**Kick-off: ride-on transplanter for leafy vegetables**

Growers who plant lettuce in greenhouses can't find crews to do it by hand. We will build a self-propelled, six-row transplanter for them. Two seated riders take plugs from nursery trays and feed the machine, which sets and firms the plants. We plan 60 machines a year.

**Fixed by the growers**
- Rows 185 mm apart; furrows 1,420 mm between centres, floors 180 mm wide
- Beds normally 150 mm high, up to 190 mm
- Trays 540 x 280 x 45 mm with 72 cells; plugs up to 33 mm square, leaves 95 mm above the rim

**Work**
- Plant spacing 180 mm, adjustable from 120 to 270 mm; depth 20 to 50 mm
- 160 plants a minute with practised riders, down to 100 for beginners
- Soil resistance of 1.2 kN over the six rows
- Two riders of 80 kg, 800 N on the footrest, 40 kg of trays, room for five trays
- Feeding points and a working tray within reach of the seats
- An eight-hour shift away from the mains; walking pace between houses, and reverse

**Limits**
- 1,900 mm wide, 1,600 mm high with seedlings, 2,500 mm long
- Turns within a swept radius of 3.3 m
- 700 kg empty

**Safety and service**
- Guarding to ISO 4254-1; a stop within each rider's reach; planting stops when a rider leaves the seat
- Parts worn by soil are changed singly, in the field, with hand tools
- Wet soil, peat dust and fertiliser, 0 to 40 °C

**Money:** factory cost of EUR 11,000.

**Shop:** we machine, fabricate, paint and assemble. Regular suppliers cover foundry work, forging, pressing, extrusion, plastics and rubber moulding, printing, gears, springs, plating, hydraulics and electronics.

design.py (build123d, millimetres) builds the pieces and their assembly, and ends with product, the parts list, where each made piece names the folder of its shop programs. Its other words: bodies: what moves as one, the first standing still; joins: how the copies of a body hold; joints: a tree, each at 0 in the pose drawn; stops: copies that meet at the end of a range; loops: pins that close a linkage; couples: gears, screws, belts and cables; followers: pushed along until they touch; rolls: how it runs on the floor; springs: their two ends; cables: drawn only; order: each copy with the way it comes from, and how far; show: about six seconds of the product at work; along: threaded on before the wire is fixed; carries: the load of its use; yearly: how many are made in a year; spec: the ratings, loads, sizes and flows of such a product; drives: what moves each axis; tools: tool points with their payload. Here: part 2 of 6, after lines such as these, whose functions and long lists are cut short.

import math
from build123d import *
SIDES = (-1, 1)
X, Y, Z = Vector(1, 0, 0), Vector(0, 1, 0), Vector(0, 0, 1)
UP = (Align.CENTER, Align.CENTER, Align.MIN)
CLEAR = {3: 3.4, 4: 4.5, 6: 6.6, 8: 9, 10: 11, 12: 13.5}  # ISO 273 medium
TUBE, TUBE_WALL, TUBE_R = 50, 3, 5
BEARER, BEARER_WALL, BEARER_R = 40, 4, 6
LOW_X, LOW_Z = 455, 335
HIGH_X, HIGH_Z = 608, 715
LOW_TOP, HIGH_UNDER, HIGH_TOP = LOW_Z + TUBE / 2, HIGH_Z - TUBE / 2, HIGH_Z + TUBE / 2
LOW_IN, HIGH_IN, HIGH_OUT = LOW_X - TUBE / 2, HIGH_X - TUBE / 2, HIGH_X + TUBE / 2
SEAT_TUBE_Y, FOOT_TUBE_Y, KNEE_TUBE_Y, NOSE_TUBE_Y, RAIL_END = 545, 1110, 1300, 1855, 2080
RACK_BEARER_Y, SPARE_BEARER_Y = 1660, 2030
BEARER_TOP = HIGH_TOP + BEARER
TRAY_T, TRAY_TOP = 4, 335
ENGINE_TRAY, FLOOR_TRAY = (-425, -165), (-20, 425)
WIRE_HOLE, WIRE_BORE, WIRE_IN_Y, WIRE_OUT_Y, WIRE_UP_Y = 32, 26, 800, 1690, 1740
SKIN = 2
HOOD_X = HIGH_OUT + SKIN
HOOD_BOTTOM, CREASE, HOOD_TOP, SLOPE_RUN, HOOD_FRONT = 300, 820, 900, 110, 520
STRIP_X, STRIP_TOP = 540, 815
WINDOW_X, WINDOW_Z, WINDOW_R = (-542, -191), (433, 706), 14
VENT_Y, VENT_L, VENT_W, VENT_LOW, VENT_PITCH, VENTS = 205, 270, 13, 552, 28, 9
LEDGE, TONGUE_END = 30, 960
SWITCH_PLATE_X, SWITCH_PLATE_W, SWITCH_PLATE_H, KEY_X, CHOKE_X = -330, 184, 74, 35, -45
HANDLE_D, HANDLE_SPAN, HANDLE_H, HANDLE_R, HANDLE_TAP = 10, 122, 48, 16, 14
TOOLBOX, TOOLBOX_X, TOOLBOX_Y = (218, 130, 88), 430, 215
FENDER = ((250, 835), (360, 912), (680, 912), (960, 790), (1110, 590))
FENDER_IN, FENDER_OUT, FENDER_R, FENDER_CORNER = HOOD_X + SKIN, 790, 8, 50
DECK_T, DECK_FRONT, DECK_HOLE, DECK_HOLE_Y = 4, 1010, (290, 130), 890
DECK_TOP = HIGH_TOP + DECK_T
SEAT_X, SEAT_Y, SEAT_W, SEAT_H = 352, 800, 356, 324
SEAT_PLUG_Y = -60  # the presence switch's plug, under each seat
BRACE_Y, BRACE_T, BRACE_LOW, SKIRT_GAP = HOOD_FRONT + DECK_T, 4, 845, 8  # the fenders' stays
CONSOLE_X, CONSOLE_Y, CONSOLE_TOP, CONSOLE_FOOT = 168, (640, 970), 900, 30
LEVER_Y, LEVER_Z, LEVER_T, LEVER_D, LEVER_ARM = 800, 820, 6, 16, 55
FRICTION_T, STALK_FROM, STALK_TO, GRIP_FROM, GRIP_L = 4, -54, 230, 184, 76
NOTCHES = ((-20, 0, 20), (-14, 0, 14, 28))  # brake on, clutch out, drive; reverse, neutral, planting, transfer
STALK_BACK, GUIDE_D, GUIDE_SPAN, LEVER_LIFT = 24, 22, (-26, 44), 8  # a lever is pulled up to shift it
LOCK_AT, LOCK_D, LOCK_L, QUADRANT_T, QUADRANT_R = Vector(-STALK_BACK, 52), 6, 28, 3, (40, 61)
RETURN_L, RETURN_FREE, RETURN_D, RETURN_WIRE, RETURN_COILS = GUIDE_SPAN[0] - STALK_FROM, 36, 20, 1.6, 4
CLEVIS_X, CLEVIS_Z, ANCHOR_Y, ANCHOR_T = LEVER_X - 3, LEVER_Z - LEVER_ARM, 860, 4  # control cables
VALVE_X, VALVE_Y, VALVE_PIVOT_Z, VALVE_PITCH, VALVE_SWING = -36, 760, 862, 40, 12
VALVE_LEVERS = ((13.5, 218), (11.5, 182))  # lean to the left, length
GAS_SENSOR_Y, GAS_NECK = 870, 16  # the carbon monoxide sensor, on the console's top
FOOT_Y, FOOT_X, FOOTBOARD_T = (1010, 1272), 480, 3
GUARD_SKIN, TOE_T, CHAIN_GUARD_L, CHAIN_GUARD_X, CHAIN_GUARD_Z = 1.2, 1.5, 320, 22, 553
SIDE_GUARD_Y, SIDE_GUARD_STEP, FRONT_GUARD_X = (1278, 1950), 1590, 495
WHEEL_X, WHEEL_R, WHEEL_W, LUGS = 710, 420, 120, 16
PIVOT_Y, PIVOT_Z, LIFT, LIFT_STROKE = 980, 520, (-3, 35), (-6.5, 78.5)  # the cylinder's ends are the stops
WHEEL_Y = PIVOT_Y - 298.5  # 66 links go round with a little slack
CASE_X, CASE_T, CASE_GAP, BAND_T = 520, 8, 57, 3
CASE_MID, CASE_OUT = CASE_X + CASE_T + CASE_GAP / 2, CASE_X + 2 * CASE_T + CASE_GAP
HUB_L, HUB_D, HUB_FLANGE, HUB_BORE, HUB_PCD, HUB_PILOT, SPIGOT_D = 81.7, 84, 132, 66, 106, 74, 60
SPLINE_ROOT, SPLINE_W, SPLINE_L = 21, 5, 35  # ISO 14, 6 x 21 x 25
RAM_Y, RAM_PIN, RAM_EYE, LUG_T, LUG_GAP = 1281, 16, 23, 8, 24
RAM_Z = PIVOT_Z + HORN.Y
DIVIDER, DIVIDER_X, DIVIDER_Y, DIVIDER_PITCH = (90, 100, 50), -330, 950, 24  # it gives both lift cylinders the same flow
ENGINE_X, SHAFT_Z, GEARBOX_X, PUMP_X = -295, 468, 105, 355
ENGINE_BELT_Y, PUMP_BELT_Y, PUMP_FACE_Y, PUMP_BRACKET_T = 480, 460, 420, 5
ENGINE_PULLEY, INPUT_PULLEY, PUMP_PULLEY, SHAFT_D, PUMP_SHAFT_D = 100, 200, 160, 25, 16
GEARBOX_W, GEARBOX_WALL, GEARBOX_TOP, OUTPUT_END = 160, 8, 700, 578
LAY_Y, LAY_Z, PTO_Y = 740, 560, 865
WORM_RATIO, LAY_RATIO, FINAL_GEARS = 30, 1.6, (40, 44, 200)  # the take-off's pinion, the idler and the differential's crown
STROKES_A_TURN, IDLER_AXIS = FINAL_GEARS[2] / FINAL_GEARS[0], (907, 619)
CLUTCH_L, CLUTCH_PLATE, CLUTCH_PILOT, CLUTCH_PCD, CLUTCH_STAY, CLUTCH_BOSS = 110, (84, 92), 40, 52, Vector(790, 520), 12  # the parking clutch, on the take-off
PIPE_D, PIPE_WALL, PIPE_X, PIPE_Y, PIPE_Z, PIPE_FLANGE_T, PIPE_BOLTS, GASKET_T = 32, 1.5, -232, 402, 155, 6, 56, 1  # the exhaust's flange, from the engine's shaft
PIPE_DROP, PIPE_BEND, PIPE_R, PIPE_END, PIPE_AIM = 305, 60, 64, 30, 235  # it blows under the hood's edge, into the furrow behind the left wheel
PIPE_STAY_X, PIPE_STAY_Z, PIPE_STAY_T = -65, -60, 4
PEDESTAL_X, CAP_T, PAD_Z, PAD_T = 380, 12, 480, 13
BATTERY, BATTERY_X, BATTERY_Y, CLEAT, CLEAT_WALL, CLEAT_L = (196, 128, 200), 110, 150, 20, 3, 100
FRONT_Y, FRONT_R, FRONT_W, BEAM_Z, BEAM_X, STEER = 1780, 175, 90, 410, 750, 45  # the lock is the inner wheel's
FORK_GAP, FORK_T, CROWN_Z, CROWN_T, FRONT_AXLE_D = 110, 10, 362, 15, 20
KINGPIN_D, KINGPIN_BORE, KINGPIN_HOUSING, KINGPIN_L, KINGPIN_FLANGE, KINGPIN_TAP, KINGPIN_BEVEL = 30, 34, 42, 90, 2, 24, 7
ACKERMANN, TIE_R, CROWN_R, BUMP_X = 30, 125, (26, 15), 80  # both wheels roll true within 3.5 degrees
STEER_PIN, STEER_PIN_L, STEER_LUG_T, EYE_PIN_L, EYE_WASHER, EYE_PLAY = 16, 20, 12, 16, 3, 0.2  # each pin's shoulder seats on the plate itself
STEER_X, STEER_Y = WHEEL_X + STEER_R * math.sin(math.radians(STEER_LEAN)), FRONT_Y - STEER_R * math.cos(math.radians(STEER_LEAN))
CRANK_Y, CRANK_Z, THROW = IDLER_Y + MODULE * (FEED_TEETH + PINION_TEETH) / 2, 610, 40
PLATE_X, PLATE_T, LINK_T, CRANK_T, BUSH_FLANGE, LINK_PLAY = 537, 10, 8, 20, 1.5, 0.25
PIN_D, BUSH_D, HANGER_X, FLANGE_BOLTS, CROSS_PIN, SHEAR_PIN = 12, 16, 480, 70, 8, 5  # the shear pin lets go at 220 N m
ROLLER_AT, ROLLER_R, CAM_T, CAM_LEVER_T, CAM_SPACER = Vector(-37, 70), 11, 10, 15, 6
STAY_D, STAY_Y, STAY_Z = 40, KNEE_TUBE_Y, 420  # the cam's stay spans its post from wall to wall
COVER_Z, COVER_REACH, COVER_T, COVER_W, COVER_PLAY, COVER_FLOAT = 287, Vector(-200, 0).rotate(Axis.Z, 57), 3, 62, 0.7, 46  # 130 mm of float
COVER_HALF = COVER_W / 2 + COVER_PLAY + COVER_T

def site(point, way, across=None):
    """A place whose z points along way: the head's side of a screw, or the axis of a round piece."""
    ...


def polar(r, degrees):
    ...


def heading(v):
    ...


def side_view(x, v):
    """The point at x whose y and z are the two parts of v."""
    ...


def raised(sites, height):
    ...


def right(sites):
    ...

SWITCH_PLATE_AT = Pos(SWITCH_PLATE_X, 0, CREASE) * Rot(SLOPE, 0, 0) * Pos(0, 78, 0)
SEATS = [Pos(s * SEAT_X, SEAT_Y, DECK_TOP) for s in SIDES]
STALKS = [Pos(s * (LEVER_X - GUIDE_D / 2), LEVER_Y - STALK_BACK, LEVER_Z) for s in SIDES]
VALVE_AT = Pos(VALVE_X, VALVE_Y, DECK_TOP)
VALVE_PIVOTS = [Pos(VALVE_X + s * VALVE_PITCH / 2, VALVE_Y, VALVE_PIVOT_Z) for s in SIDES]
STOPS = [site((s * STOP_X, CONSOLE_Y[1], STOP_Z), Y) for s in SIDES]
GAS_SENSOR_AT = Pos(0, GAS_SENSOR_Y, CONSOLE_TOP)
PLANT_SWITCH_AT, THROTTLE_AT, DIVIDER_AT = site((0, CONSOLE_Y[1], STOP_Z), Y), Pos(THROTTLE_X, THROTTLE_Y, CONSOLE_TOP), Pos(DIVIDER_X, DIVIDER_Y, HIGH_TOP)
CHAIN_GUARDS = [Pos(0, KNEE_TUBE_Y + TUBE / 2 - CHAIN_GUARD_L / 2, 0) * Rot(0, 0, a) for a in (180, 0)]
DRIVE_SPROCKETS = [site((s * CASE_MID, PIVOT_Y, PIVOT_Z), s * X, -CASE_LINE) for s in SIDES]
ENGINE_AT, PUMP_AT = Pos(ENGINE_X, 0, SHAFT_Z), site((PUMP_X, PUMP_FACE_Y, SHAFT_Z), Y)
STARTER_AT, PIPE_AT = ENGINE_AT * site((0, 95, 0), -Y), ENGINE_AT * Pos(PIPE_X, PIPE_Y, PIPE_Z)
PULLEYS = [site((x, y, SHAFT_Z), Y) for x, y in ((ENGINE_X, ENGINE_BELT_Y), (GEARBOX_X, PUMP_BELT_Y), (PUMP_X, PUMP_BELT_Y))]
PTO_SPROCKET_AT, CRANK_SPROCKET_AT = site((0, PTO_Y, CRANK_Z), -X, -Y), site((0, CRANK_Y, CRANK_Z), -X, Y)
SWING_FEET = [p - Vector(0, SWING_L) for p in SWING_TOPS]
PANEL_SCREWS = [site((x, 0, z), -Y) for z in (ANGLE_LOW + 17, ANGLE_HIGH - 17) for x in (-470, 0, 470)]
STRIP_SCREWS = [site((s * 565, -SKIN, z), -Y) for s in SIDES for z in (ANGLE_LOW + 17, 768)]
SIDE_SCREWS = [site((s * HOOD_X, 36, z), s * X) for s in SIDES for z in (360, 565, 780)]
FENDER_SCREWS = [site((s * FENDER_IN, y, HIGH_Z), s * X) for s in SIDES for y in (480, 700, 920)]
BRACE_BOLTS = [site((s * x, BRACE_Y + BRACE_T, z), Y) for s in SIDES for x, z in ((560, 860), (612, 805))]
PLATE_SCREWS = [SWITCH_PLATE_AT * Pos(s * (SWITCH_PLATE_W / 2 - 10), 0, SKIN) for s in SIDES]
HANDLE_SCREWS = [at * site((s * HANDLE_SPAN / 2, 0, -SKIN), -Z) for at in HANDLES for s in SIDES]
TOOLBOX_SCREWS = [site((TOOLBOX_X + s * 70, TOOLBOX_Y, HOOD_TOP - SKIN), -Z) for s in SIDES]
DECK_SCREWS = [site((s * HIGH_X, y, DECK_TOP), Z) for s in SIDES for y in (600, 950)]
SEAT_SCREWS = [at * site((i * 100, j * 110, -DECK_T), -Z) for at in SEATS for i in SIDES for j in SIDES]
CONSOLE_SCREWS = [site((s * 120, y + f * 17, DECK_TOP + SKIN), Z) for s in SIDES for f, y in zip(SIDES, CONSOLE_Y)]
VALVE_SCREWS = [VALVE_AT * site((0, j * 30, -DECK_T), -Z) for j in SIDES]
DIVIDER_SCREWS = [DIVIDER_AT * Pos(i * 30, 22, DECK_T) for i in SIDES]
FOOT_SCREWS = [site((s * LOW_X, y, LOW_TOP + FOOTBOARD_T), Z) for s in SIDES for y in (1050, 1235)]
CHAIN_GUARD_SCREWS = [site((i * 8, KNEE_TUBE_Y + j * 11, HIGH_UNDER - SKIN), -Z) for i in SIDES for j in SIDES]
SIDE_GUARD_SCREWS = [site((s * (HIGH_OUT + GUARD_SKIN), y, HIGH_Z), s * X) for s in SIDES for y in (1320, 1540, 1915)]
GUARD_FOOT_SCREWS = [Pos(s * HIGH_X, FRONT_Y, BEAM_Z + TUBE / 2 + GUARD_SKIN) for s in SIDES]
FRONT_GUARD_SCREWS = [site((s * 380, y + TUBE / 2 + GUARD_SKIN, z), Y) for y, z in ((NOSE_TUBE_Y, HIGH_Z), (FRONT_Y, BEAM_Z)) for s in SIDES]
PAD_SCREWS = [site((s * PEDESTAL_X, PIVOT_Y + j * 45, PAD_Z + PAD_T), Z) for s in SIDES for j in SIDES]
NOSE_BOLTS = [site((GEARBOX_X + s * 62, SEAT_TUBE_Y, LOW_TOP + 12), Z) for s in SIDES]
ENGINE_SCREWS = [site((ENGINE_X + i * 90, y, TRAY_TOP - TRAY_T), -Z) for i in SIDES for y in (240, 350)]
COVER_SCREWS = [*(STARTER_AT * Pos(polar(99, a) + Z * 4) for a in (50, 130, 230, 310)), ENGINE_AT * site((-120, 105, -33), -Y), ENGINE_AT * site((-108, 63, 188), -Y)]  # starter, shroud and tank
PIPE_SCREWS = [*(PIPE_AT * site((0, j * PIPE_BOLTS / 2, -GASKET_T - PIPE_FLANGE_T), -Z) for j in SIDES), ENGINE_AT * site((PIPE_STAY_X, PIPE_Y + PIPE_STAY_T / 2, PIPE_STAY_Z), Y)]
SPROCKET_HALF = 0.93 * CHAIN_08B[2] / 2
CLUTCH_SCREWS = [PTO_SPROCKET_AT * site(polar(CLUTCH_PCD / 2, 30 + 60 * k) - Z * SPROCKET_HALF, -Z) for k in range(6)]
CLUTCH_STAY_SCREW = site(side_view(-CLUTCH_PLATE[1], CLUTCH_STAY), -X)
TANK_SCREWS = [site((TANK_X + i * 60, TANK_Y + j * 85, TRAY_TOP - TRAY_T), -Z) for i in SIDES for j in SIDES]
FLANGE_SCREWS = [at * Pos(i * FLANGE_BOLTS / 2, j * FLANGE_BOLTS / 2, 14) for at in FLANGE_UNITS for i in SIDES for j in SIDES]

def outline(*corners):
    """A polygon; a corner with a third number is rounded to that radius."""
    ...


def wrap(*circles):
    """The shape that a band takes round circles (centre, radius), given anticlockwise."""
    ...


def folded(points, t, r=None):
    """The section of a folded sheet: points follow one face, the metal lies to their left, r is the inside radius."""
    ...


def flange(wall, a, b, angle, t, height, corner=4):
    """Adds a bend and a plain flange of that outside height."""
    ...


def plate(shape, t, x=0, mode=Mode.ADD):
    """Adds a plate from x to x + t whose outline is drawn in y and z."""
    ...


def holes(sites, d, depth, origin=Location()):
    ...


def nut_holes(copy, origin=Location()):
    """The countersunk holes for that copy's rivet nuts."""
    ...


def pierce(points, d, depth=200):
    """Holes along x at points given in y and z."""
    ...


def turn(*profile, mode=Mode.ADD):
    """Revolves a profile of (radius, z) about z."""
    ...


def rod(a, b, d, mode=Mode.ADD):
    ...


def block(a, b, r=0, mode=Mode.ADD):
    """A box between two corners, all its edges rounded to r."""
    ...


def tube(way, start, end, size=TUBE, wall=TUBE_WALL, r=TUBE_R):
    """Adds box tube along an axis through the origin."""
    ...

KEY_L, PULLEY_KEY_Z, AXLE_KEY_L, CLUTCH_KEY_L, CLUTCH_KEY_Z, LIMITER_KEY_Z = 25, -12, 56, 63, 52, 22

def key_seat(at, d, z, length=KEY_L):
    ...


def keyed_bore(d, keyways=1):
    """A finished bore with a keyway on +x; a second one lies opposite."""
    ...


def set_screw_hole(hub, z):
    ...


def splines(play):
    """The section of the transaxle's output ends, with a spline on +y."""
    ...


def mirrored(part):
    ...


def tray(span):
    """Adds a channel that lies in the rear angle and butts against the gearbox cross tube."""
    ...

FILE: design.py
def make_floor_tray():
    with BuildPart() as part:
        tray(FLOOR_TRAY)
        nut_holes("Floor tray-1")
        holes(TANK_SCREWS, CLEAR[8], 6)
    return part.part


def make_battery_cleat():
    with BuildPart() as cleat:
        plate(outline((0, 0), (CLEAT, 0), (CLEAT, CLEAT_WALL), (CLEAT_WALL, CLEAT_WALL), (CLEAT_WALL, CLEAT), (0, CLEAT)), CLEAT_L, -CLEAT_L / 2)
    return cleat.part


def make_pedestal():
    with BuildPart() as pedestal:
        tube(Z, 0, PAD_Z - CAP_T - LOW_TOP)
    return pedestal.part


def make_pedestal_cap():
    with BuildPart() as cap:
        with BuildSketch():
            RectangleRounded(64, 126, 8)
        extrude(amount=CAP_T)
        holes(right(PAD_SCREWS), 12, 30, Pos(PEDESTAL_X, PIVOT_Y, PAD_Z - CAP_T))
    return cap.part


def make_ram_lug():
    top, back = HIGH_UNDER - RAM_Z, KNEE_TUBE_Y - RAM_Y
    with BuildPart() as lug:
        plate(outline((-24, -22, 20), (24, -22, 12), (back + 22, top), (-24, top)), LUG_T)
        pierce([(0, 0)], RAM_PIN + 0.2)
    return lug.part


def make_front_beam():
    with BuildPart() as beam:
        tube(X, -BEAM_X, BEAM_X)
        holes([site((s * WHEEL_X, 0, TUBE / 2), Z) for s in SIDES], KINGPIN_HOUSING + 0.2, TUBE + 1)
        nut_holes("Front beam-1", Pos(0, FRONT_Y, BEAM_Z))
    return beam.part


def make_kingpin_housing():
    r, q = KINGPIN_BORE / 2, KINGPIN_HOUSING / 2
    with BuildPart() as housing:
        turn((r + 0.5, 0), (q - 1, 0), (q, 1), (q, KINGPIN_L - 1), (q - 1, KINGPIN_L), (r + 0.5, KINGPIN_L), (r, KINGPIN_L - 0.5), (r, 0.5))
    return housing.part


def make_crank_hanger():
    beam_top, rear, nose = BEAM_Z + TUBE / 2, RACK_BEARER_Y - BEARER / 2, NOSE_TUBE_Y + TUBE / 2
    with BuildPart() as hanger:
        plate(outline((FRONT_Y - TUBE / 2, beam_top), (FRONT_Y + TUBE / 2, beam_top), (nose, 660, 30), (nose, HIGH_UNDER), (nose - TUBE - 12, HIGH_UNDER),
                      (rear + 70, HIGH_UNDER, 20), (rear + BEARER, HIGH_TOP), (rear, HIGH_TOP), (rear, 680, 30), (CRANK_Y - 62, 550, 30)), PLATE_T)
        plate(outline((FRONT_Y - 2, 462, 10), (FRONT_Y + 38, 548, 10), (FRONT_Y - 54, 548, 10)), PLATE_T, mode=Mode.SUBTRACT)
        pierce([(CRANK_Y, CRANK_Z), (nose - 46, 645)], 42)
        holes(FLANGE_SCREWS[4:8], 10, 30, Pos(HANGER_X, 0, 0))  # UCF205: 70 mm square
    return hanger.part


def make_swing_bracket():
    face, top, (near, far) = FRONT_Y + TUBE / 2, BEAM_Z + TUBE / 2, SWING_FEET
    with BuildPart() as bracket:
        plate(outline((face, top), (face, BEAM_Z - 20), (near.X, BEAM_Z - 15), (far.X + 20, far.Y - 20, 16), (far.X + 20, far.Y + 20, 16),
                      (FRONT_Y - 15, far.Y + 20, 10), (FRONT_Y - 15, top)), PLATE_T)
        pierce(SWING_FEET, 10)
    return bracket.part


def make_steering_lug():
    reach = FRONT_Y - TUBE / 2 - STEER_Y
    with BuildPart() as lug:
        extrude(outline((-18, -17, 12), (17, -17, 12), (17, reach), (-45, reach)), STEER_LUG_T)
        Cylinder(6, 30, mode=Mode.SUBTRACT)
    return lug.part


def make_steering_stop():
    """It hangs under the beam; the inner fork's arm meets it at full lock, well short of the tie rod's dead centre."""
    flank = polar(1, -90 - ACKERMANN - STEER - math.degrees(math.acos((CROWN_R[0] - CROWN_R[1]) / TIE_R)))
    face, under = (CROWN_R[0] + BUMP_X * flank.X) / flank.Y, BEAM_Z - TUBE / 2
    with BuildPart() as stop:
        plate(outline((face, under), (face, CROWN_Z + 3), (face + 14, CROWN_Z + 3, 5), (TUBE / 2 - TUBE_R, under)), PLATE_T)
    return stop.part


def make_toe_plate():
    """It shuts the footwell off from the beaks, from the floor to the knee tube."""
    half, low, high = LOW_X + 15, LOW_TOP - 15, HIGH_UNDER + 15
    with BuildPart() as toe:
        with BuildSketch(Plane.XZ):
            add(outline((-half, low, 6), (half, low, 6), (half, high, 6), (-half, high, 6)))
            with Locations((0, (CHAIN_GUARD_Z + HIGH_UNDER) / 2)):
                RectangleRounded(2 * CHAIN_GUARD_X + 2, HIGH_UNDER - CHAIN_GUARD_Z + 4, 1, mode=Mode.SUBTRACT)
        extrude(amount=-TOE_T)
    return toe.part


STAY_L = HIGH_IN - CAM_T - LOW_X - TUBE / 2


def make_cam_stay():
    with BuildPart() as stay:
        rod((0, 0, 0), (STAY_L, 0, 0), STAY_D)
        holes([site((STAY_L, 0, 0), X)], 8, 16)
    return stay.part


def make_covering_bracket():
    top, half = LOW_Z - TUBE / 2 - COVER_Z, COVER_HALF
    with BuildPart() as bracket:
        extrude(Plane.XZ * folded([(half, -16), (half, top), (-half, top), (-half, -16)], COVER_T), 25, both=True)
        extrude(Plane.YZ * outline((-25, top), (-25, -16, 12), (25, -16, 12), (25, top)), half, both=True, mode=Mode.INTERSECT)
        pierce([(0, 0)], PIN_D + 0.2)
    return bracket.part


# Hood and fenders

def make_rear_panel():
    half = HIGH_OUT - 0.2
    with BuildPart() as panel:
        plate(folded([(SLOPE_RUN, HOOD_TOP - 26), (SLOPE_RUN, HOOD_TOP), (0, CREASE), (0, HOOD_BOTTOM)], SKIN), 2 * half, -half)
        with Locations(*[(s * HIGH_OUT, 0, HOOD_BOTTOM) for s in SIDES]):
            Box(2 * SKIN + 0.4, 40, STRIP_TOP + 1 - HOOD_BOTTOM, align=UP, mode=Mode.SUBTRACT)  # clears the side panels' bends
        with BuildSketch(Plane.XZ):
            with Locations((sum(WINDOW_X) / 2, sum(WINDOW_Z) / 2)):
                RectangleRounded(WINDOW_X[1] - WINDOW_X[0], WINDOW_Z[1] - WINDOW_Z[0], WINDOW_R)
        extrude(amount=5, both=True, mode=Mode.SUBTRACT)
        holes(PANEL_SCREWS, CLEAR[8], 5)
        holes(STRIP_SCREWS, CLEAR[10], 6)
        holes(PLATE_SCREWS, CLEAR[4], 6)
        holes([SWITCH_PLATE_AT * Pos(x, 0, 0) for x in (KEY_X, CHOKE_X)], 36, 4)
    return panel.part


def make_side_panel_right():
    wall, top, start = Plane.YZ.offset(HIGH_OUT), HOOD_TOP - 3 * SKIN, SLOPE_RUN + 6
    with BuildPart() as panel:
        plate(outline((SKIN, HOOD_BOTTOM), (HOOD_FRONT, HOOD_BOTTOM, 10), (HOOD_FRONT, HIGH_UNDER, 10), (TONGUE_END, HIGH_UNDER, 6), (TONGUE_END, HIGH_TOP, 6),
                      (HOOD_FRONT + DECK_T, HIGH_TOP), (HOOD_FRONT + DECK_T, top), (SLOPE_RUN - 8, top), (SKIN, CREASE + 1)), SKIN, HIGH_OUT)
        flange(wall, (SKIN, STRIP_TOP), (SKIN, HOOD_BOTTOM), -90, SKIN, HOOD_X - STRIP_X, 10)  # the corner strip
        flange(wall, (HOOD_FRONT - 1, top), (start, top), -90, SKIN, LEDGE)  # the lid lies on it
        with BuildSketch(wall):
            with Locations(*[(VENT_Y, VENT_LOW + k * VENT_PITCH) for k in range(VENTS)]):
                SlotOverall(VENT_L, VENT_W)
        extrude(amount=SKIN, mode=Mode.SUBTRACT)
        holes(right(STRIP_SCREWS), CLEAR[10], 3)
        holes(right(SIDE_SCREWS), CLEAR[8], 3)
        holes(right(FENDER_SCREWS), CLEAR[6], 5)
    return panel.part


def make_side_panel_left():
    return mirrored(make_side_panel_right())


def make_hood_lid():
    wall, half = Plane.XY.offset(HOOD_TOP - SKIN), HOOD_X - LEDGE - 0.5
    rear, front = SLOPE_RUN + 0.5 + 2 * SKIN, HOOD_FRONT - 0.5 - 2 * SKIN
    with BuildPart() as lid:
        extrude(wall * outline((-HOOD_X, rear, 4), (HOOD_X, rear, 4), (HOOD_X, front, 4), (-HOOD_X, front, 4)), SKIN)
        flange(wall, (-half, rear), (half, rear), -90, SKIN, 22)  # both flanges drop between the ledges
        flange(wall, (half, front), (-half, front), -90, SKIN, 22)
        holes(HANDLE_SCREWS[:4] + TOOLBOX_SCREWS, CLEAR[6], 3)
    return lid.part


def make_switch_plate():
    w, h = SWITCH_PLATE_W / 2, SWITCH_PLATE_H / 2
    with BuildPart() as part:
        extrude(outline((-w, -16, 4), (-w + 22, -h, 8), (w - 22, -h, 8), (w, -16, 4), (w, h - 10, 6), (-w, h - 10, 6)), SKIN)
        holes(PLATE_SCREWS, CLEAR[4], 3, SWITCH_PLATE_AT)
        holes([Pos(x, 0, SKIN) for x in (KEY_X, CHOKE_X)], 22.3, 3)  # IEC 60947-5-1 panel holes
    return part.part


def make_handle():
    half, top = HANDLE_SPAN / 2, HANDLE_H - HANDLE_D / 2
    with BuildPart() as handle:
        with BuildLine(Plane.XZ):
            FilletPolyline((-half, 0), (-half, top), (half, top), (half, 0), radius=HANDLE_R)
        with BuildSketch():
            with Locations((-half, 0)):
                Circle(HANDLE_D / 2)
        sweep()
        holes([site((s * half, 0, 0), -Z) for s in SIDES], 6, HANDLE_TAP)
    return handle.part


def make_fender_right():
    lip = Vector(FENDER[1]) - Vector(FENDER[0])
    on_lip = Plane(side_view(FENDER_OUT, Vector(FENDER[0])), X, X.cross(side_view(0, lip)))
    with BuildPart() as fender:
        plate(folded(FENDER[::-1], SKIN, FENDER_R), FENDER_OUT - FENDER_IN, FENDER_IN)
        with BuildSketch(on_lip):
            Rectangle(2 * FENDER_CORNER, 2 * FENDER_CORNER)
            with Locations((-FENDER_CORNER, FENDER_CORNER)):
                Circle(FENDER_CORNER, mode=Mode.SUBTRACT)
        extrude(amount=5, both=True, mode=Mode.SUBTRACT)
        holes(HANDLE_SCREWS[6:], CLEAR[6], 3)
    return fender.part


def make_fender_left():
    return mirrored(make_fender_right())


FENDER_CREST = [(*p, FENDER_R + SKIN) for p in FENDER[1:-1]]


def make_fender_cheek():
    with BuildPart() as cheek:
        plate(outline(FENDER[0], *FENDER_CREST, FENDER[-1], (1085, 572), (985, HIGH_UNDER, 30), (440, HIGH_UNDER, 20), (372, 800, 30), (260, 821)), SKIN)
        block((0, BRACE_Y - 0.1, BRACE_LOW), (SKIN, BRACE_Y + BRACE_T + 0.1, HOOD_TOP + 20), mode=Mode.SUBTRACT)  # the stay passes through
        holes(right(FENDER_SCREWS), CLEAR[6], 3, Pos(HOOD_X, 0, 0))
    return cheek.part


def make_fender_skirt():
    start = Vector(FENDER[0]) + (Vector(FENDER[1]) - Vector(FENDER[0])).normalized() * FENDER_CORNER
    with BuildPart() as skirt:
        plate(outline(start, *FENDER_CREST, FENDER[-1], (1060, 580, 10), (905, 755, 200), (670, 862, 200), (350, 862, 30)), SKIN)
        pierce([(WHEEL_Y, WHEEL_R)], 2 * (WHEEL_R + SKIRT_GAP))  # the wheel slides off under it
    return skirt.part


def make_fender_stay():
    """A rib under the fender's handle, bolted to the hood's front wall. The right one as drawn; the left one is the same plate turned over."""
    top, inner = FENDER[1][1] - SKIN, HOOD_X - 92
    with BuildPart() as stay:
        extrude(Plane.XZ * outline((inner, 842, 14), (HOOD_X - 36, 788, 14), (HOOD_X - 4, 788, 8), (HOOD_X - 4, BRACE_LOW), (FENDER_IN + 10, BRACE_LOW), (FENDER_OUT, top - 25), (FENDER_OUT, top),
                                   (HOOD_X, top), (HOOD_X - 30, 880), (inner, 880, 14)), BRACE_T / 2, both=True)
        holes(right(BRACE_BOLTS), CLEAR[8], BRACE_T + 1, Pos(0, BRACE_Y + BRACE_T / 2, 0))
    return stay.part


def make_toolbox():
    (w, d, h), wall = TOOLBOX, 2.5
    with BuildPart() as box:
        block((-w / 2, -d / 2, -20), (w / 2, d / 2, h), 16)
        split(bisect_by=Plane.XY)
        with BuildSketch(Plane.XY.offset(h - 26)):
            RectangleRounded(w + 3, d + 3, 17.5)  # the lid's rim
        extrude(amount=6)
        block((-w / 2 + wall, -d / 2 + wall, wall), (w / 2 - wall, d / 2 - wall, h - wall), 14, Mode.SUBTRACT)
        block((-40, -11, h - 2), (40, 11, h + 9), 4)  # its handle, folded flat
        for s in SIDES:
            rod((s * 70, 0, 0), (s * 70, 0, 16), 16)
        holes(TOOLBOX_SCREWS, 6, 15, Pos(TOOLBOX_X, TOOLBOX_Y, HOOD_TOP))
    return box.part


# Deck, seats and controls

def make_deck():
    with BuildPart() as deck:
        wall, rear, front, half = Plane.XY.offset(HIGH_TOP), HOOD_FRONT + 2 * DECK_T, DECK_FRONT - 2 * DECK_T, HIGH_OUT - 1
        extrude(wall * outline((-half, rear), (half, rear), (half, front, 6), (-half, front, 6)), DECK_T)
        flange(wall, (-half, rear), (half, rear), 90, DECK_T, HOOD_TOP - HIGH_TOP - 1)  # the hood's front wall
        flange(wall, (HIGH_IN - 3, front), (3 - HIGH_IN, front), -90, DECK_T, 36)
        with BuildSketch(wall):
            with Locations((0, DECK_HOLE_Y)):
                RectangleRounded(*DECK_HOLE, 20)  # hoses, wires and control cables come up here
        extrude(amount=DECK_T, mode=Mode.SUBTRACT)
        holes(DECK_SCREWS, CLEAR[6], 4)
        holes(SEAT_SCREWS + VALVE_SCREWS + DIVIDER_SCREWS, CLEAR[8], 4)
        holes([at * Pos(0, SEAT_PLUG_Y, 0) for at in SEATS], 20, 4)
        holes(raised(BRACE_BOLTS, -BRACE_T), CLEAR[8], 4)
        nut_holes("Deck-1")
    return deck.part


def make_edge_trim():
    rim = lambda grow: outline(*[(i * (DECK_HOLE[0] / 2 + grow), j * (DECK_HOLE[1] / 2 + grow), 20 + grow) for i, j in ((-1, -1), (1, -1), (1, 1), (-1, 1))])
    with BuildPart() as trim:
        extrude(rim(0), DECK_T)
        for z in (-2, DECK_T):
            extrude(Pos(0, 0, z) * rim(4), 2)
        extrude(rim(-2), 10, both=True, mode=Mode.SUBTRACT)
    return trim.part


def make_seat():
    half, lean = SEAT_W / 2, Pos(0, -165, 0) * Rot(9, 0, 0)

    def face(inset, low):
        return Plane.XZ * outline((inset - half, low, 20), (half - inset, low, 20), (half - inset, 200, 300), (half - 14 - inset, SEAT_H - 16 - inset, 70 - inset),
                                  (0, SEAT_H + 2 - inset, 700), (14 + inset - half, SEAT_H - 16 - inset, 70 - inset), (inset - half, 200, 300))

    def shell(rear, thick):
        """What lies between two upright cylinders: the back wraps round the rider."""
        axis = Plane((0, 380, -20))
        return Solid.make_cylinder(380 - rear, 400, axis) - Solid.make_cylinder(380 - rear - thick, 400, axis)

    with BuildPart() as back:
        extrude(face(0, 26), 120, both=True)
        add(shell(-20, 46), mode=Mode.INTERSECT)
        fillet([e for f in back.faces().sort_by(SortBy.AREA)[-2:] for e in f.edges()], 11)
        add(Solid.extrude(Pos(0, -60, 0) * face(22, 60).face(), (0, 160, 0)) & shell(-30, 15), mode=Mode.SUBTRACT)  # the pressed pan's sunk field
        add(Solid.make_box(240, 160, 16, Plane((-120, -60, SEAT_H - 62))) & shell(-21, 8))  # and its rib
    with BuildPart() as seat:
        block((-half, -156, 14), (half, 195, 66), 22)
        block((-125, -140, 0), (125, 140, 22))
        rod((0, SEAT_PLUG_Y, -12), (0, SEAT_PLUG_Y, 2), 14)
        add(lean * back.part)
        holes(SEAT_SCREWS[:4], 8, 20, SEATS[0])
    return seat.part


def lever_slot(x, y, pivot_z, d, swing, play, back=0):
    """Cuts a slot in the console's top whose ends stop a lever of that diameter, which stands so far behind its pivot."""
    rear, front = [y + (CONSOLE_TOP - pivot_z) * math.tan(math.radians(a)) + (f * d / 2 - back) / math.cos(math.radians(a)) + f * 0.1 for f, a in zip(SIDES, swing)]
    half = d / 2 + play
    extrude(Plane.XY.offset(CONSOLE_TOP) * outline((x - half, rear, 2), (x + half, rear, 2), (x + half, front, 2), (x - half, front, 2)), -SKIN, mode=Mode.SUBTRACT)


def make_console():
    x, rear, front, top, foot = CONSOLE_X - SKIN, CONSOLE_Y[0] + SKIN, CONSOLE_Y[1] - SKIN, CONSOLE_TOP - SKIN, CONSOLE_FOOT + SKIN
    with BuildPart() as console:
        plate(folded([(rear - foot, DECK_TOP), (rear, DECK_TOP), (rear, top), (front, top), (front, DECK_TOP), (front + foot, DECK_TOP)], SKIN), 2 * x, -x)
        for at, notches in zip(STALKS, NOTCHES):
            lever_slot(at.position.X, LEVER_Y, LEVER_Z, LEVER_D, (notches[0], notches[-1]), 4.5, STALK_BACK)
        for at in VALVE_PIVOTS:
            lever_slot(at.position.X, VALVE_Y, VALVE_PIVOT_Z, 14, (-VALVE_SWING, VALVE_SWING), 3)
        holes(CONSOLE_SCREWS, CLEAR[6], 3)
        holes([*STOPS, PLANT_SWITCH_AT, THROTTLE_AT], 22.3, 3)  # IEC 60947-5-1 panel holes
        holes([GAS_SENSOR_AT], 20.3, 3)
    return console.part


def make_console_side():
    rear, front = CONSOLE_Y
    with BuildPart() as side:
        plate(outline((rear, DECK_TOP + 0.5), (front, DECK_TOP + 0.5), (front, CONSOLE_TOP, 2 * SKIN), (rear, CONSOLE_TOP, 2 * SKIN)), SKIN)
        pierce([(LEVER_Y, LEVER_Z)], 10.3)
    return side.part


def make_cable_anchor():
    """A control cable's sheath is clamped in it between its two adjusting nuts."""
    reach = CONSOLE_X - SKIN - CLEVIS_X
    with BuildPart() as anchor:
        extrude(outline((-12, -12, 8), (reach, -15), (reach, 15), (-12, 12, 8)), ANCHOR_T / 2, both=True)
        Cylinder(8.5 / 2, 10, mode=Mode.SUBTRACT)
    return anchor.part


def make_lever_plate():
    """The lock pin runs in its slot, which takes the cable's pull and ends the stalk's lift."""
    r = LOCK_D / 2 + 0.15
    with BuildPart() as part:
        plate(wrap(((0, -LEVER_ARM), 10), ((0, 0), 24), (LOCK_AT + Vector(0, LEVER_LIFT), 11), ((-STALK_BACK, GUIDE_SPAN[0] + 8), 9)), LEVER_T)
        plate(wrap((LOCK_AT + Vector(0, 0.15), r), (LOCK_AT + Vector(0, LEVER_LIFT - 0.15), r)), LEVER_T, mode=Mode.SUBTRACT)
        pierce([(0, 0)], 10.3)
        pierce([(0, -LEVER_ARM)], 6.6)  # for the control cable's clevis
    return part.part


def make_lever_guide():
    with BuildPart() as guide:
        rod((0, 0, GUIDE_SPAN[0]), (0, 0, GUIDE_SPAN[1]), GUIDE_D)
        rod((0, 0, GUIDE_SPAN[0]), (0, 0, GUIDE_SPAN[1]), LEVER_D + 0.2, Mode.SUBTRACT)
    return guide.part


def quadrant(notches):
    """A toothed arc about the lever's pivot; at each notch the lock pin drops in along the stalk, between straight flanks that can't push it out."""
    first, last = heading(LOCK_AT) - notches[-1] - 13, heading(LOCK_AT) - notches[0] + 11
    r = LOCK_D / 2 + 0.2
    with BuildPart() as part:
        with BuildSketch(Plane.YZ):
            Circle(QUADRANT_R[1])
            Circle(QUADRANT_R[0], mode=Mode.SUBTRACT)
            add(outline((0, 0), polar(100, first), polar(100, last)), mode=Mode.INTERSECT)
            for angle in notches:
                add(wrap((LOCK_AT - Vector(0, LOCK_D / 2), r), (LOCK_AT + Vector(0, 2 * LEVER_LIFT), r)).rotate(Axis.Z, -angle), mode=Mode.SUBTRACT)
        extrude(amount=QUADRANT_T)
    return part.part


def make_clutch_quadrant():
    return quadrant(NOTCHES[0])


def make_gear_quadrant():
    return quadrant(NOTCHES[1])


def make_lever_stalk():
    with BuildPart() as stalk:
        rod((0, 0, STALK_FROM), (0, 0, STALK_TO), LEVER_D)
        pierce([(0, LOCK_AT.Y)], LOCK_D)
        holes([site((0, 0, STALK_FROM), -Z)], 10, 20)
    return stalk.part


def make_lever_spring():
    return ring(RETURN_D - 2 * RETURN_WIRE, RETURN_D, RETURN_L)


def make_grip(length=GRIP_L, bore=LEVER_D, depth=STALK_TO - GRIP_FROM):
    r = 0.97 * bore / 2  # it holds by its stretch
    with BuildPart() as grip:
        turn((r, 0), (14, 0, 2), (21, length - 8, 12), (17, length, 6), (0, length), (0, depth), (r, depth))
    return grip.part


def make_valve():
    top = VALVE_PIVOT_Z - DECK_TOP
    with BuildPart() as valve:
        block((-48, -48, 0), (48, 48, 85), 4)
        for s in SIDES:
            block((s * VALVE_PITCH / 2 - 16, -16, 80), (s * VALVE_PITCH / 2 + 16, 16, top + 12), 2)
            block((s * VALVE_PITCH / 2 - 8.2, -17, top - 14), (s * VALVE_PITCH / 2 + 8.2, 17, top + 13), mode=Mode.SUBTRACT)
            rod((s * VALVE_PITCH / 2 - 16, 0, top), (s * VALVE_PITCH / 2 + 16, 0, top), 8.06, Mode.SUBTRACT)
        for x, z in VALVE_PORTS:
            rod((x, 46, z), (x, 62, z), 19)  # G1/4 ports with their nipples
        holes(VALVE_SCREWS, 8, 20, VALVE_AT)
    return valve.part


VALVE_PORTS = [(x, z) for z in (22, 62) for x in (-32, 0, 32)]
VALVE_KINK = CONSOLE_TOP + 4 - VALVE_PIVOT_Z


def valve_knob_site(k):
    lean, length = VALVE_LEVERS[k]
    return Pos(0, 0, VALVE_KINK) * Rot(0, -lean, 0) * Pos(0, 0, length - VALVE_KINK - 50)


def make_valve_lever(k):
    with BuildPart() as lever:
        rod((-8, 0, 0), (8, 0, 0), 22)
        rod((-16, 0, 0), (16, 0, 0), 8)
        rod((0, 0, 0), (0, 0, VALVE_KINK + 1), 13.9)
        rod((0, 0, VALVE_KINK), (valve_knob_site(k) * Pos(0, 0, 25)).position, 13)
    return lever.part


DIVIDER_PORTS = [(i * (DIVIDER[0] / 2 + 14), (j - 1.5) * DIVIDER_PITCH, -22) for i, j in ((1, 0), (1, 1), (-1, 2), (-1, 3), (1, 2), (1, 3))]  # from the valve, to the left, to the right


def make_flow_divider():
    w, d, h = DIVIDER
    with BuildPart() as divider:
        block((-w / 2, -d / 2, -h), (w / 2, d / 2, 0), 2)
        for x, y, z in DIVIDER_PORTS:
            rod((0, y, z), (x, y, z), 19)  # G1/4 ports with their nipples
        holes(DIVIDER_SCREWS, 8, 20, DIVIDER_AT)
    return divider.part


def panel_switch(panel):
    """Adds the threaded neck and the contact block of a 22 mm switch."""
    turn((0, -panel - 42), (9.5, -panel - 42), (9.5, -panel - 12), (11, -panel - 12), (11, 0), (14.5, 0), (14.5, 4), (12, 7), (0, 7))


def make_key_switch():
    with BuildPart() as switch:
        panel_switch(SKIN)
        extrude(Plane.YZ * outline((-4, 6), (4, 6), (4, 16), (12, 19, 3), (12, 38, 8), (-12, 38, 8), (-12, 19, 3), (-4, 16)), 1.2, both=True)  # the key
    return switch.part


def make_choke_knob():
    with BuildPart() as knob:
        panel_switch(SKIN)
        turn((0, 6), (5, 6), (5, 14), (13, 18, 2), (13, 26, 3), (0, 26))
    return knob.part


def make_stop_button():
    with BuildPart() as button:
        panel_switch(SKIN)
        turn((0, 6), (10, 6), (10, 18), (20, 20), (20, 30, 6), (0, 33))
    return button.part


def make_throttle_knob():
    with BuildPart() as knob:
        panel_switch(SKIN)
        turn((0, 6), (6, 6), (6, 10), (15, 13, 2), (15, 22, 4), (0, 22))
    return knob.part


def make_planting_switch():
    with BuildPart() as switch:
        panel_switch(SKIN)
        block((-4, -12, 6), (4, 12, 24), 2)
    return switch.part


def make_gas_sensor():
    with BuildPart() as sensor:
        turn((0, -GAS_NECK), (10, -GAS_NECK), (10, 0), (20, 0), (20, 38, 4), (0, 38))
    return sensor.part


def make_cable_gland():
    with BuildPart() as gland:
        turn((6, -10), (10, -10), (10, 0), (13, 0), (13, 5), (12, 5), (12, 24, 4), (6, 24))
    return gland.part


def make_grommet():
    r, q, t = WIRE_BORE / 2, WIRE_HOLE / 2, TUBE_WALL
    with BuildPart() as grommet:
        turn((r, -t - 2, 1.5), (q, -t - 2), (q + 1.5, -t), (q, -t), (q, 0), (q + 3, 0), (q + 3, 2, 1), (r, 2, 1.5))
    return grommet.part


def make_footboard():
    """With the cross tube in front of it, it takes a whole boot."""
    wall, t = Plane.XY.offset(LOW_TOP), FOOTBOARD_T
    rear, front = FOOT_Y[0] + 2 * t, FOOT_Y[1] - 2 * t
    with BuildPart() as board:
        extrude(wall * outline((-FOOT_X, rear), (FOOT_X, rear), (FOOT_X, front, 6), (-FOOT_X, front, 6)), t)
        flange(wall, (-FOOT_X, rear), (FOOT_X, rear), 90, t, 22)
        flange(wall, (LOW_IN - 3, front), (3 - LOW_IN, front), -90, t, 28)
        holes(FOOT_SCREWS, CLEAR[6], 4)
    return board.part


def make_chain_guard():
    """One half of a shut duct, which doesn't come off the brake whole."""
    x = CHAIN_GUARD_X
    with BuildPart() as guard:
        extrude(Plane.XZ * folded([(0.2, CHAIN_GUARD_Z), (x, CHAIN_GUARD_Z), (x, HIGH_UNDER), (0.2, HIGH_UNDER)], SKIN), CHAIN_GUARD_L / 2, both=True)
        for at in CHAIN_GUARDS:
            holes(CHAIN_GUARD_SCREWS, CLEAR[6], 3, at)
            with BuildSketch(Plane.XY.offset(CHAIN_GUARD_Z)):
                with Locations(*[(0, (at.inverse() * screw).position.Y) for screw in CHAIN_GUARD_SCREWS[:2]]):
                    SlotCenterToCenter(16, 11.5)  # the screws and their key pass here
            extrude(amount=SKIN, mode=Mode.SUBTRACT)
    return guard.part

def make_side_guard_right():
    """It covers crank, arms, cam and beak bar from the side, and returns to the post behind them."""
    wall, (rear, front), t = Plane.YZ.offset(HIGH_OUT), SIDE_GUARD_Y, GUARD_SKIN
    step, top = BEAM_Z + TUBE / 2 + 2 * t, BEARER_TOP - 2
    with BuildPart() as guard:
        plate(outline((rear, HOOD_BOTTOM), (SIDE_GUARD_STEP, HOOD_BOTTOM, 20), (SIDE_GUARD_STEP + 60, step, 20), (front, step), (front, top, 10), (rear, top, 10)), t, HIGH_OUT)
        flange(wall, (rear, RAM_Z - 32), (rear, LOW_Z - 20), -90, t, HIGH_OUT - LOW_X - TUBE / 2 - 2, 10)
        flange(wall, (FRONT_Y - 30, step), (front, step), -90, t, 40)
        holes(right(SIDE_GUARD_SCREWS) + right(GUARD_FOOT_SCREWS), CLEAR[6], 2)
    return guard.part


def make_side_guard_left():
    return mirrored(make_side_guard_right())


def make_front_guard():
    nose, beam = NOSE_TUBE_Y + TUBE / 2, FRONT_Y + TUBE / 2
    with BuildPart() as guard:
        plate(folded([(nose, HIGH_Z + 18), (nose, 650), (beam, BEAM_Z + 18), (beam, BEAM_Z - 18)], GUARD_SKIN), 2 * FRONT_GUARD_X, -FRONT_GUARD_X)
        holes(FRONT_GUARD_SCREWS, CLEAR[6], 2)
    return guard.part


# Engine, belts and transaxle

def make_engine_block():
    foot = TRAY_TOP - SHAFT_Z
    with BuildPart() as engine:
        block((-105, 190, foot + 10), (115, 400, 112), 28)
        block((-112, 215, foot), (112, 375, foot + 24), 3)
        rod((0, 395, 0), (0, 420, 0), 70)
        with Locations(Pos(0, 285, 0) * Rot(0, -65, 0)):  # the inclined cylinder with its fins and rocker cover
            with Locations((0, 0, 80)):
                Cylinder(52, 130, align=UP)
            with Locations(*[(0, 0, 125 + 12 * k) for k in range(7)]):
                Box(130, 140, 4, align=UP)
            with Locations((0, 0, 205)):
                Box(100, 110, 45, align=UP)
        rod((138, 200, 30), (138, 335, 30), 72)  # starter motor
        for x in (-60, 80):
            block((x - 15, 220, 100), (x + 15, 370, 135))  # tank brackets
        rod((0, 300, 0), (0, 421, 0), SHAFT_D + 0.06, Mode.SUBTRACT)
        holes(ENGINE_SCREWS, 10, 26, ENGINE_AT)
        holes(PIPE_SCREWS[2:], 8, 24, ENGINE_AT)
    return engine.part


def make_engine_shaft():
    with BuildPart() as shaft:
        rod((0, 300.1, 0), (0, ENGINE_BELT_Y + 10, 0), SHAFT_D)
        key_seat(ENGINE_AT.inverse() * PULLEYS[0], SHAFT_D, PULLEY_KEY_Z)
    return shaft.part


def make_engine_shroud():
    with BuildPart() as shroud:
        extrude(Pos(0, 190, 0) * (Plane.XZ * outline((-142, -70, 30), (-70, -124, 50), (128, -124, 115), (128, 126, 115), (-142, 126, 12))), 85, dir=-Y)
        fillet(shroud.faces().sort_by(Axis.Y)[0].edges(), 10)
        with Locations(site((0, 105, 0), -Y)):
            Cone(114, 107, 10, align=UP)
        holes(COVER_SCREWS[:5], 6, 16, ENGINE_AT)
    return shroud.part


def make_engine_starter():
    with BuildPart() as starter:
        turn((0, 0), (102, 0), (102, 4), (94, 4), (86, 42, 14), (0, 42))
        with PolarLocations(91, 20):
            with Locations((0, 0, 11)):
                Box(10, 9, 17, align=UP, mode=Mode.SUBTRACT)  # cooling air slots
        with Locations(*[STARTER_AT.inverse() * at for at in COVER_SCREWS[:4]]):
            Cylinder(7.5, 4, align=(Align.CENTER, Align.CENTER, Align.MAX))
            Cylinder(6.5, 40, align=UP, mode=Mode.SUBTRACT)
        holes(COVER_SCREWS[:4], CLEAR[6], 5, STARTER_AT)
        rod((-76, 19, 20), (-118, 40, 20), 16)
        rod((-108, 62, 20), (-130, 18, 20), 20)  # the cord's handle
    return starter.part


def make_engine_badge():
    with BuildPart() as badge:
        turn((0, 42), (44, 42), (44, 44, 1), (0, 44))
    return badge.part


def make_engine_air_cleaner():
    with BuildPart() as cleaner:
        block((-262, 55, -55), (-142, 190, 165), 10)
        block((-265, 52, 132), (-143, 193, 138), 2)  # the seam of its lid
        block((-215, 185, 60), (-165, 215, 100))  # carburettor
    return cleaner.part


def make_engine_tank():
    with BuildPart() as tank:
        block((-140, 70, 135), (175, 400, 290), 30)
        block((-141, 64, 186), (181, 406, 191), 2)  # welded seam
        rod((20, 230, 285), (20, 230, 315), 72)
        rod((-108, 63, 188), (-108, 80, 188), 14)
        holes(COVER_SCREWS[5:], 6, 16, ENGINE_AT)
    return tank.part


def pipe_flange():
    return wrap(((0, -PIPE_BOLTS / 2), 10), ((3, 0), 21), ((0, PIPE_BOLTS / 2), 10), ((-3, 0), 21))


def make_engine_silencer():
    with BuildPart() as silencer:
        block((-262, 225, 172), (-166, 440, 290), 16)
        block((-155, 215, 160), (-153.5, 430, 300))  # the heat shield toward the tank, with air on both sides
        for y in (260, 400):
            rod((-170, y, 230), (-154, y, 230), 12)
        rod((-184, 375, 100), (-184, 375, 180), 36)
        rod((-175, 355, 100), (-175, 390, 100), 40)
        extrude(Pos(PIPE_X, PIPE_Y, PIPE_Z) * pipe_flange(), 14)
        rod((PIPE_X, PIPE_Y, PIPE_Z), (PIPE_X, PIPE_Y, 180), 36)
        rod((PIPE_X, PIPE_Y, PIPE_Z), (PIPE_X, PIPE_Y, 230), PIPE_D - 2 * PIPE_WALL, Mode.SUBTRACT)
        holes(PIPE_SCREWS[:2], 8, 22, ENGINE_AT)
    return silencer.part


def make_exhaust_flange(t=PIPE_FLANGE_T, bore=PIPE_D + 0.2):
    with BuildPart() as part:
        extrude(pipe_flange(), t)
        holes([Pos(0, 0, t)], bore, t)
        holes([Pos(0, j * PIPE_BOLTS / 2, t) for j in SIDES], CLEAR[8], t)
    return part.part


def make_exhaust_pipe():
    """It hangs from the origin, and its end turns toward +x."""
    reach = PIPE_R * math.tan(math.radians(PIPE_BEND / 2))
    corner = Vector(0, -PIPE_DROP - reach)
    with BuildPart() as pipe:
        with BuildLine(Plane.XZ):
            FilletPolyline(*[(p.X, p.Y) for p in (Vector(), corner, corner + polar(PIPE_END + reach, PIPE_BEND - 90))], radius=PIPE_R)
        with BuildSketch():
            Circle(PIPE_D / 2)
            Circle(PIPE_D / 2 - PIPE_WALL, mode=Mode.SUBTRACT)
        sweep()
    return pipe.part


def make_exhaust_stay():
    """It ties the pipe to the engine, so that both shake as one."""
    reach = PIPE_STAY_X - PIPE_X
    with BuildPart() as stay:
        extrude(Plane.XZ * outline((PIPE_D / 2, -15), (reach + 13, -12, 10), (reach + 13, 12, 10), (PIPE_D / 2, 15)), PIPE_STAY_T / 2, both=True)
        holes([site((reach, PIPE_STAY_T / 2, 0), Y)], CLEAR[8], PIPE_STAY_T)
    return stay.part


def make_pulley(pitch_d, grooves, bore):
    """For A-section belts, 20 apart; the hub lies toward -z."""
    r, hub, end = pitch_d / 2 + 2.8, 23, 20 * grooves - 10
    rim = [p for k in range(grooves) for p in ((r, 20 * k - 6.55), (r - 12, 20 * k - 2.18), (r - 12, 20 * k + 2.18), (r, 20 * k + 6.55))]
    with BuildPart() as pulley:
        turn((0, -28), (hub, -28), (hub, -10), (r, -10), *rim, (r, end), (0, end))
        if pitch_d > ENGINE_PULLEY:
            turn((hub, 0), (r - 18, 0), (r - 18, end), (hub, end), mode=Mode.SUBTRACT)
        keyed_bore(bore)
        set_screw_hole(2 * hub, -19)
    return pulley.part


def make_belt(first, second, distance):
    ring = lambda grow: wrap(((0, 0), first / 2 + grow), ((distance, 0), second / 2 + grow))
    with BuildPart() as belt:
        extrude(ring(2.8), 6.5, both=True)
        for s in SIDES:
            add(Solid.make_loft([(Pos(0, 0, s * z) * ring(grow)).outer_wire() for z, grow in ((3.588, -5.2), (6.864, 3.8))], True), mode=Mode.SUBTRACT)
        extrude(ring(-5.2), 7, both=True, mode=Mode.SUBTRACT)
    return belt.part


GEARBOX_FROM, GEARBOX_TO = GEARBOX_X - GEARBOX_W / 2, GEARBOX_X + GEARBOX_W / 2


def make_transaxle_case():
    w, shoulder, thread = GEARBOX_WALL, CASE_X - HUB_L - 0.3, CASE_X + CASE_T + 0.3
    across = lambda y, z, x0, x1, d, mode=Mode.ADD: rod((x0, y, z), (x1, y, z), d, mode)
    with BuildPart() as case:
        plate(outline((580, 410, 20), (860, 385), (1115, 385, 60), (1115, 620, 60), (985, GEARBOX_TOP), (630, GEARBOX_TOP), (580, 600, 30)), GEARBOX_W, GEARBOX_FROM)
        rod((GEARBOX_X, ENGINE_BELT_Y + 14, SHAFT_Z), (GEARBOX_X, 585, SHAFT_Z), 76)  # main clutch and input bearing
        block((GEARBOX_X - 80, SEAT_TUBE_Y - 22, LOW_TOP), (GEARBOX_X + 80, SEAT_TUBE_Y + 22, LOW_TOP + 12))
        block((GEARBOX_X - 12, SEAT_TUBE_Y - 22, LOW_TOP), (GEARBOX_X + 12, SEAT_TUBE_Y + 22, SHAFT_Z))
        across(PIVOT_Y, PIVOT_Z, -shoulder, shoulder, 64)
        across(PIVOT_Y, PIVOT_Z, -thread, thread, SPIGOT_D - 0.04)
        across(PIVOT_Y, PIVOT_Z, -thread - 12, thread + 12, 55)  # M55 x 2
        across(PIVOT_Y, PIVOT_Z, GEARBOX_TO, GEARBOX_TO + 50, 150)  # brake drum's cover
        for s in SIDES:
            across(PIVOT_Y, PIVOT_Z, s * (shoulder - 10), s * shoulder, 78)
            block((s * PEDESTAL_X - 30, PIVOT_Y - 60, PAD_Z), (s * PEDESTAL_X + 30, PIVOT_Y + 60, PAD_Z + PAD_T))
            block((s * PEDESTAL_X - 30, PIVOT_Y - 26, PAD_Z), (s * PEDESTAL_X + 30, PIVOT_Y + 26, PIVOT_Z))
        across(PTO_Y, CRANK_Z, GEARBOX_TO, GEARBOX_TO + 30, 44)  # knob for the plant spacing, 100 to 300
        block((GEARBOX_TO, 760, 640), (GEARBOX_TO + 14, 790, 690), 3)  # gear selector and neutral switch
        block((GEARBOX_FROM - 14, 650, 560), (GEARBOX_FROM, 680, 640), 3)  # clutch and brake arm
        across(*tuple(CLUTCH_STAY)[:2], GEARBOX_FROM - CLUTCH_BOSS, GEARBOX_FROM, 30)
        plate(outline((588, 417, 12), (860, 393), (1107, 393, 52), (1107, 615, 52), (983, GEARBOX_TOP - w), (635, GEARBOX_TOP - w), (588, 598, 22)), GEARBOX_W - 2 * w, GEARBOX_FROM + w, Mode.SUBTRACT)
        block((GEARBOX_FROM + 14, 650, 680), (GEARBOX_TO - 14, 965, GEARBOX_TOP), mode=Mode.SUBTRACT)
        across(PIVOT_Y, PIVOT_Z, -600, 600, SHAFT_D + 0.06, Mode.SUBTRACT)
        across(PTO_Y, CRANK_Z, 0, GEARBOX_TO - 2, SHAFT_D + 0.06, Mode.SUBTRACT)
        across(LAY_Y, LAY_Z, GEARBOX_FROM + 2, GEARBOX_TO - 2, SHAFT_D + 0.06, Mode.SUBTRACT)
        across(*IDLER_AXIS, GEARBOX_X, GEARBOX_TO - 2, 16.06, Mode.SUBTRACT)
        rod((GEARBOX_X, 480, SHAFT_Z), (GEARBOX_X, 600, SHAFT_Z), SHAFT_D + 0.06, Mode.SUBTRACT)
        holes([CLUTCH_STAY_SCREW], 10, CLUTCH_PLATE[1] + GEARBOX_FROM + 6)
        holes(PAD_SCREWS, CLEAR[12], 15)
        holes(NOSE_BOLTS, CLEAR[8], 13)
    return case.part


def make_transaxle_lid():
    with BuildPart() as lid:
        block((GEARBOX_FROM, 635, GEARBOX_TOP), (GEARBOX_TO, 980, GEARBOX_TOP + 5))
        with Locations((GEARBOX_X, 807, GEARBOX_TOP + 5)):
            with GridLocations(GEARBOX_W - 16, 108, 2, 4):
                Cylinder(5.5, 4, align=UP)
    return lid.part


def make_transaxle_worm():
    along = lambda y0, y1, d: rod((GEARBOX_X, y0, SHAFT_Z), (GEARBOX_X, y1, SHAFT_Z), d)
    with BuildPart() as worm:
        along(PUMP_BELT_Y - 28, LAY_Y + 50, SHAFT_D)
        along(588.2, 615, 60)  # clutch
        along(LAY_Y - 40, LAY_Y + 40, 40)
        key_seat(PULLEYS[1], SHAFT_D, PULLEY_KEY_Z)
    return worm.part


def gear_shaft(y, z, *steps):
    """Adds a shaft of the transaxle from lengths (from, to, diameter)."""
    # Its gears are plain discs
    for x0, x1, d in steps:
        rod((x0, y, z), (x1, y, z), d)


def make_transaxle_lay_shaft():
    with BuildPart() as shaft:
        gear_shaft(LAY_Y, LAY_Z, (GEARBOX_FROM + 2.2, GEARBOX_TO - 2.2, SHAFT_D), (GEARBOX_X - 15, GEARBOX_X + 15, 142), (36, 58, 105))
    return shaft.part


def make_transaxle_take_off():
    with BuildPart() as shaft:
        gear_shaft(PTO_Y, CRANK_Z, (-CLUTCH_L, GEARBOX_TO - 2.2, SHAFT_D), (GEARBOX_FROM + GEARBOX_WALL + 0.2, 58, 162), (140, 170, FINAL_GEARS[0]))
        key_seat(PTO_SPROCKET_AT, SHAFT_D, CLUTCH_KEY_Z, CLUTCH_KEY_L)
    return shaft.part


def make_transaxle_idler():
    """It makes the wheels turn the same way as the take-off."""
    with BuildPart() as shaft:
        gear_shaft(*IDLER_AXIS, (140, GEARBOX_TO - 2.2, 16), (140, 170, FINAL_GEARS[1]))
    return shaft.part


def make_transaxle_output():
    plain = OUTPUT_END - SPLINE_L
    with BuildPart() as shaft:
        gear_shaft(PIVOT_Y, PIVOT_Z, (-plain, plain, SHAFT_D), (GEARBOX_FROM + GEARBOX_WALL + 0.2, 140, 110), (140, 170, FINAL_GEARS[2]))  # differential and its crown
        for at in DRIVE_SPROCKETS:
            extrude(at * Pos(0, 0, plain - CASE_MID) * splines(0), SPLINE_L)
    return shaft.part


def make_parking_clutch():
    """Its turning part. When the solenoid lets go, the pawl catches the collar's one lug: the spring unwinds and brakes the sprocket, with the beaks at the top."""
    # It is drawn engaged, and solid
    pilot, (near, far) = CLUTCH_PILOT / 2 - 0.02, CLUTCH_PLATE
    with BuildPart() as hub:
        turn((0, -SPROCKET_HALF), (pilot, -SPROCKET_HALF), (pilot, SPROCKET_HALF), (32, SPROCKET_HALF), (32, 22), (46, 22), (46, near - 0.2), (20, near - 0.2), (20, far + 0.2), (23, far + 0.2), (23, CLUTCH_L), (0, CLUTCH_L))
        block((-12, -50, 48), (0, -40, 66))
        keyed_bore(SHAFT_D)
        set_screw_hole(46, CLUTCH_L - 8)
        holes(CLUTCH_SCREWS, 6, 24, PTO_SPROCKET_AT)
    return hub.part


def make_parking_pawl():
    """The clutch's fixed plate, with pawl and solenoid."""
    (near, far), stay = CLUTCH_PLATE, (PTO_SPROCKET_AT.inverse() * CLUTCH_STAY_SCREW).position
    with BuildPart() as pawl:
        extrude(Pos(0, 0, near) * wrap(((0, 0), 48), ((-24, -100), 8), ((stay.X, stay.Y), 16)), far - near)
        block((-22, -102, 40), (22, -62, near + 1), 3)
        block((0, -64, 48), (20, -52, 66))
        Cylinder(20.03, 300, mode=Mode.SUBTRACT)
        holes([CLUTCH_STAY_SCREW], CLEAR[10], far - near, PTO_SPROCKET_AT)
    return pawl.part


CLUTCH_STAY_HEX, CLUTCH_STAY_TAP, CLUTCH_STAY_L = 22, 24, CLUTCH_PLATE[0] + GEARBOX_FROM - CLUTCH_BOSS
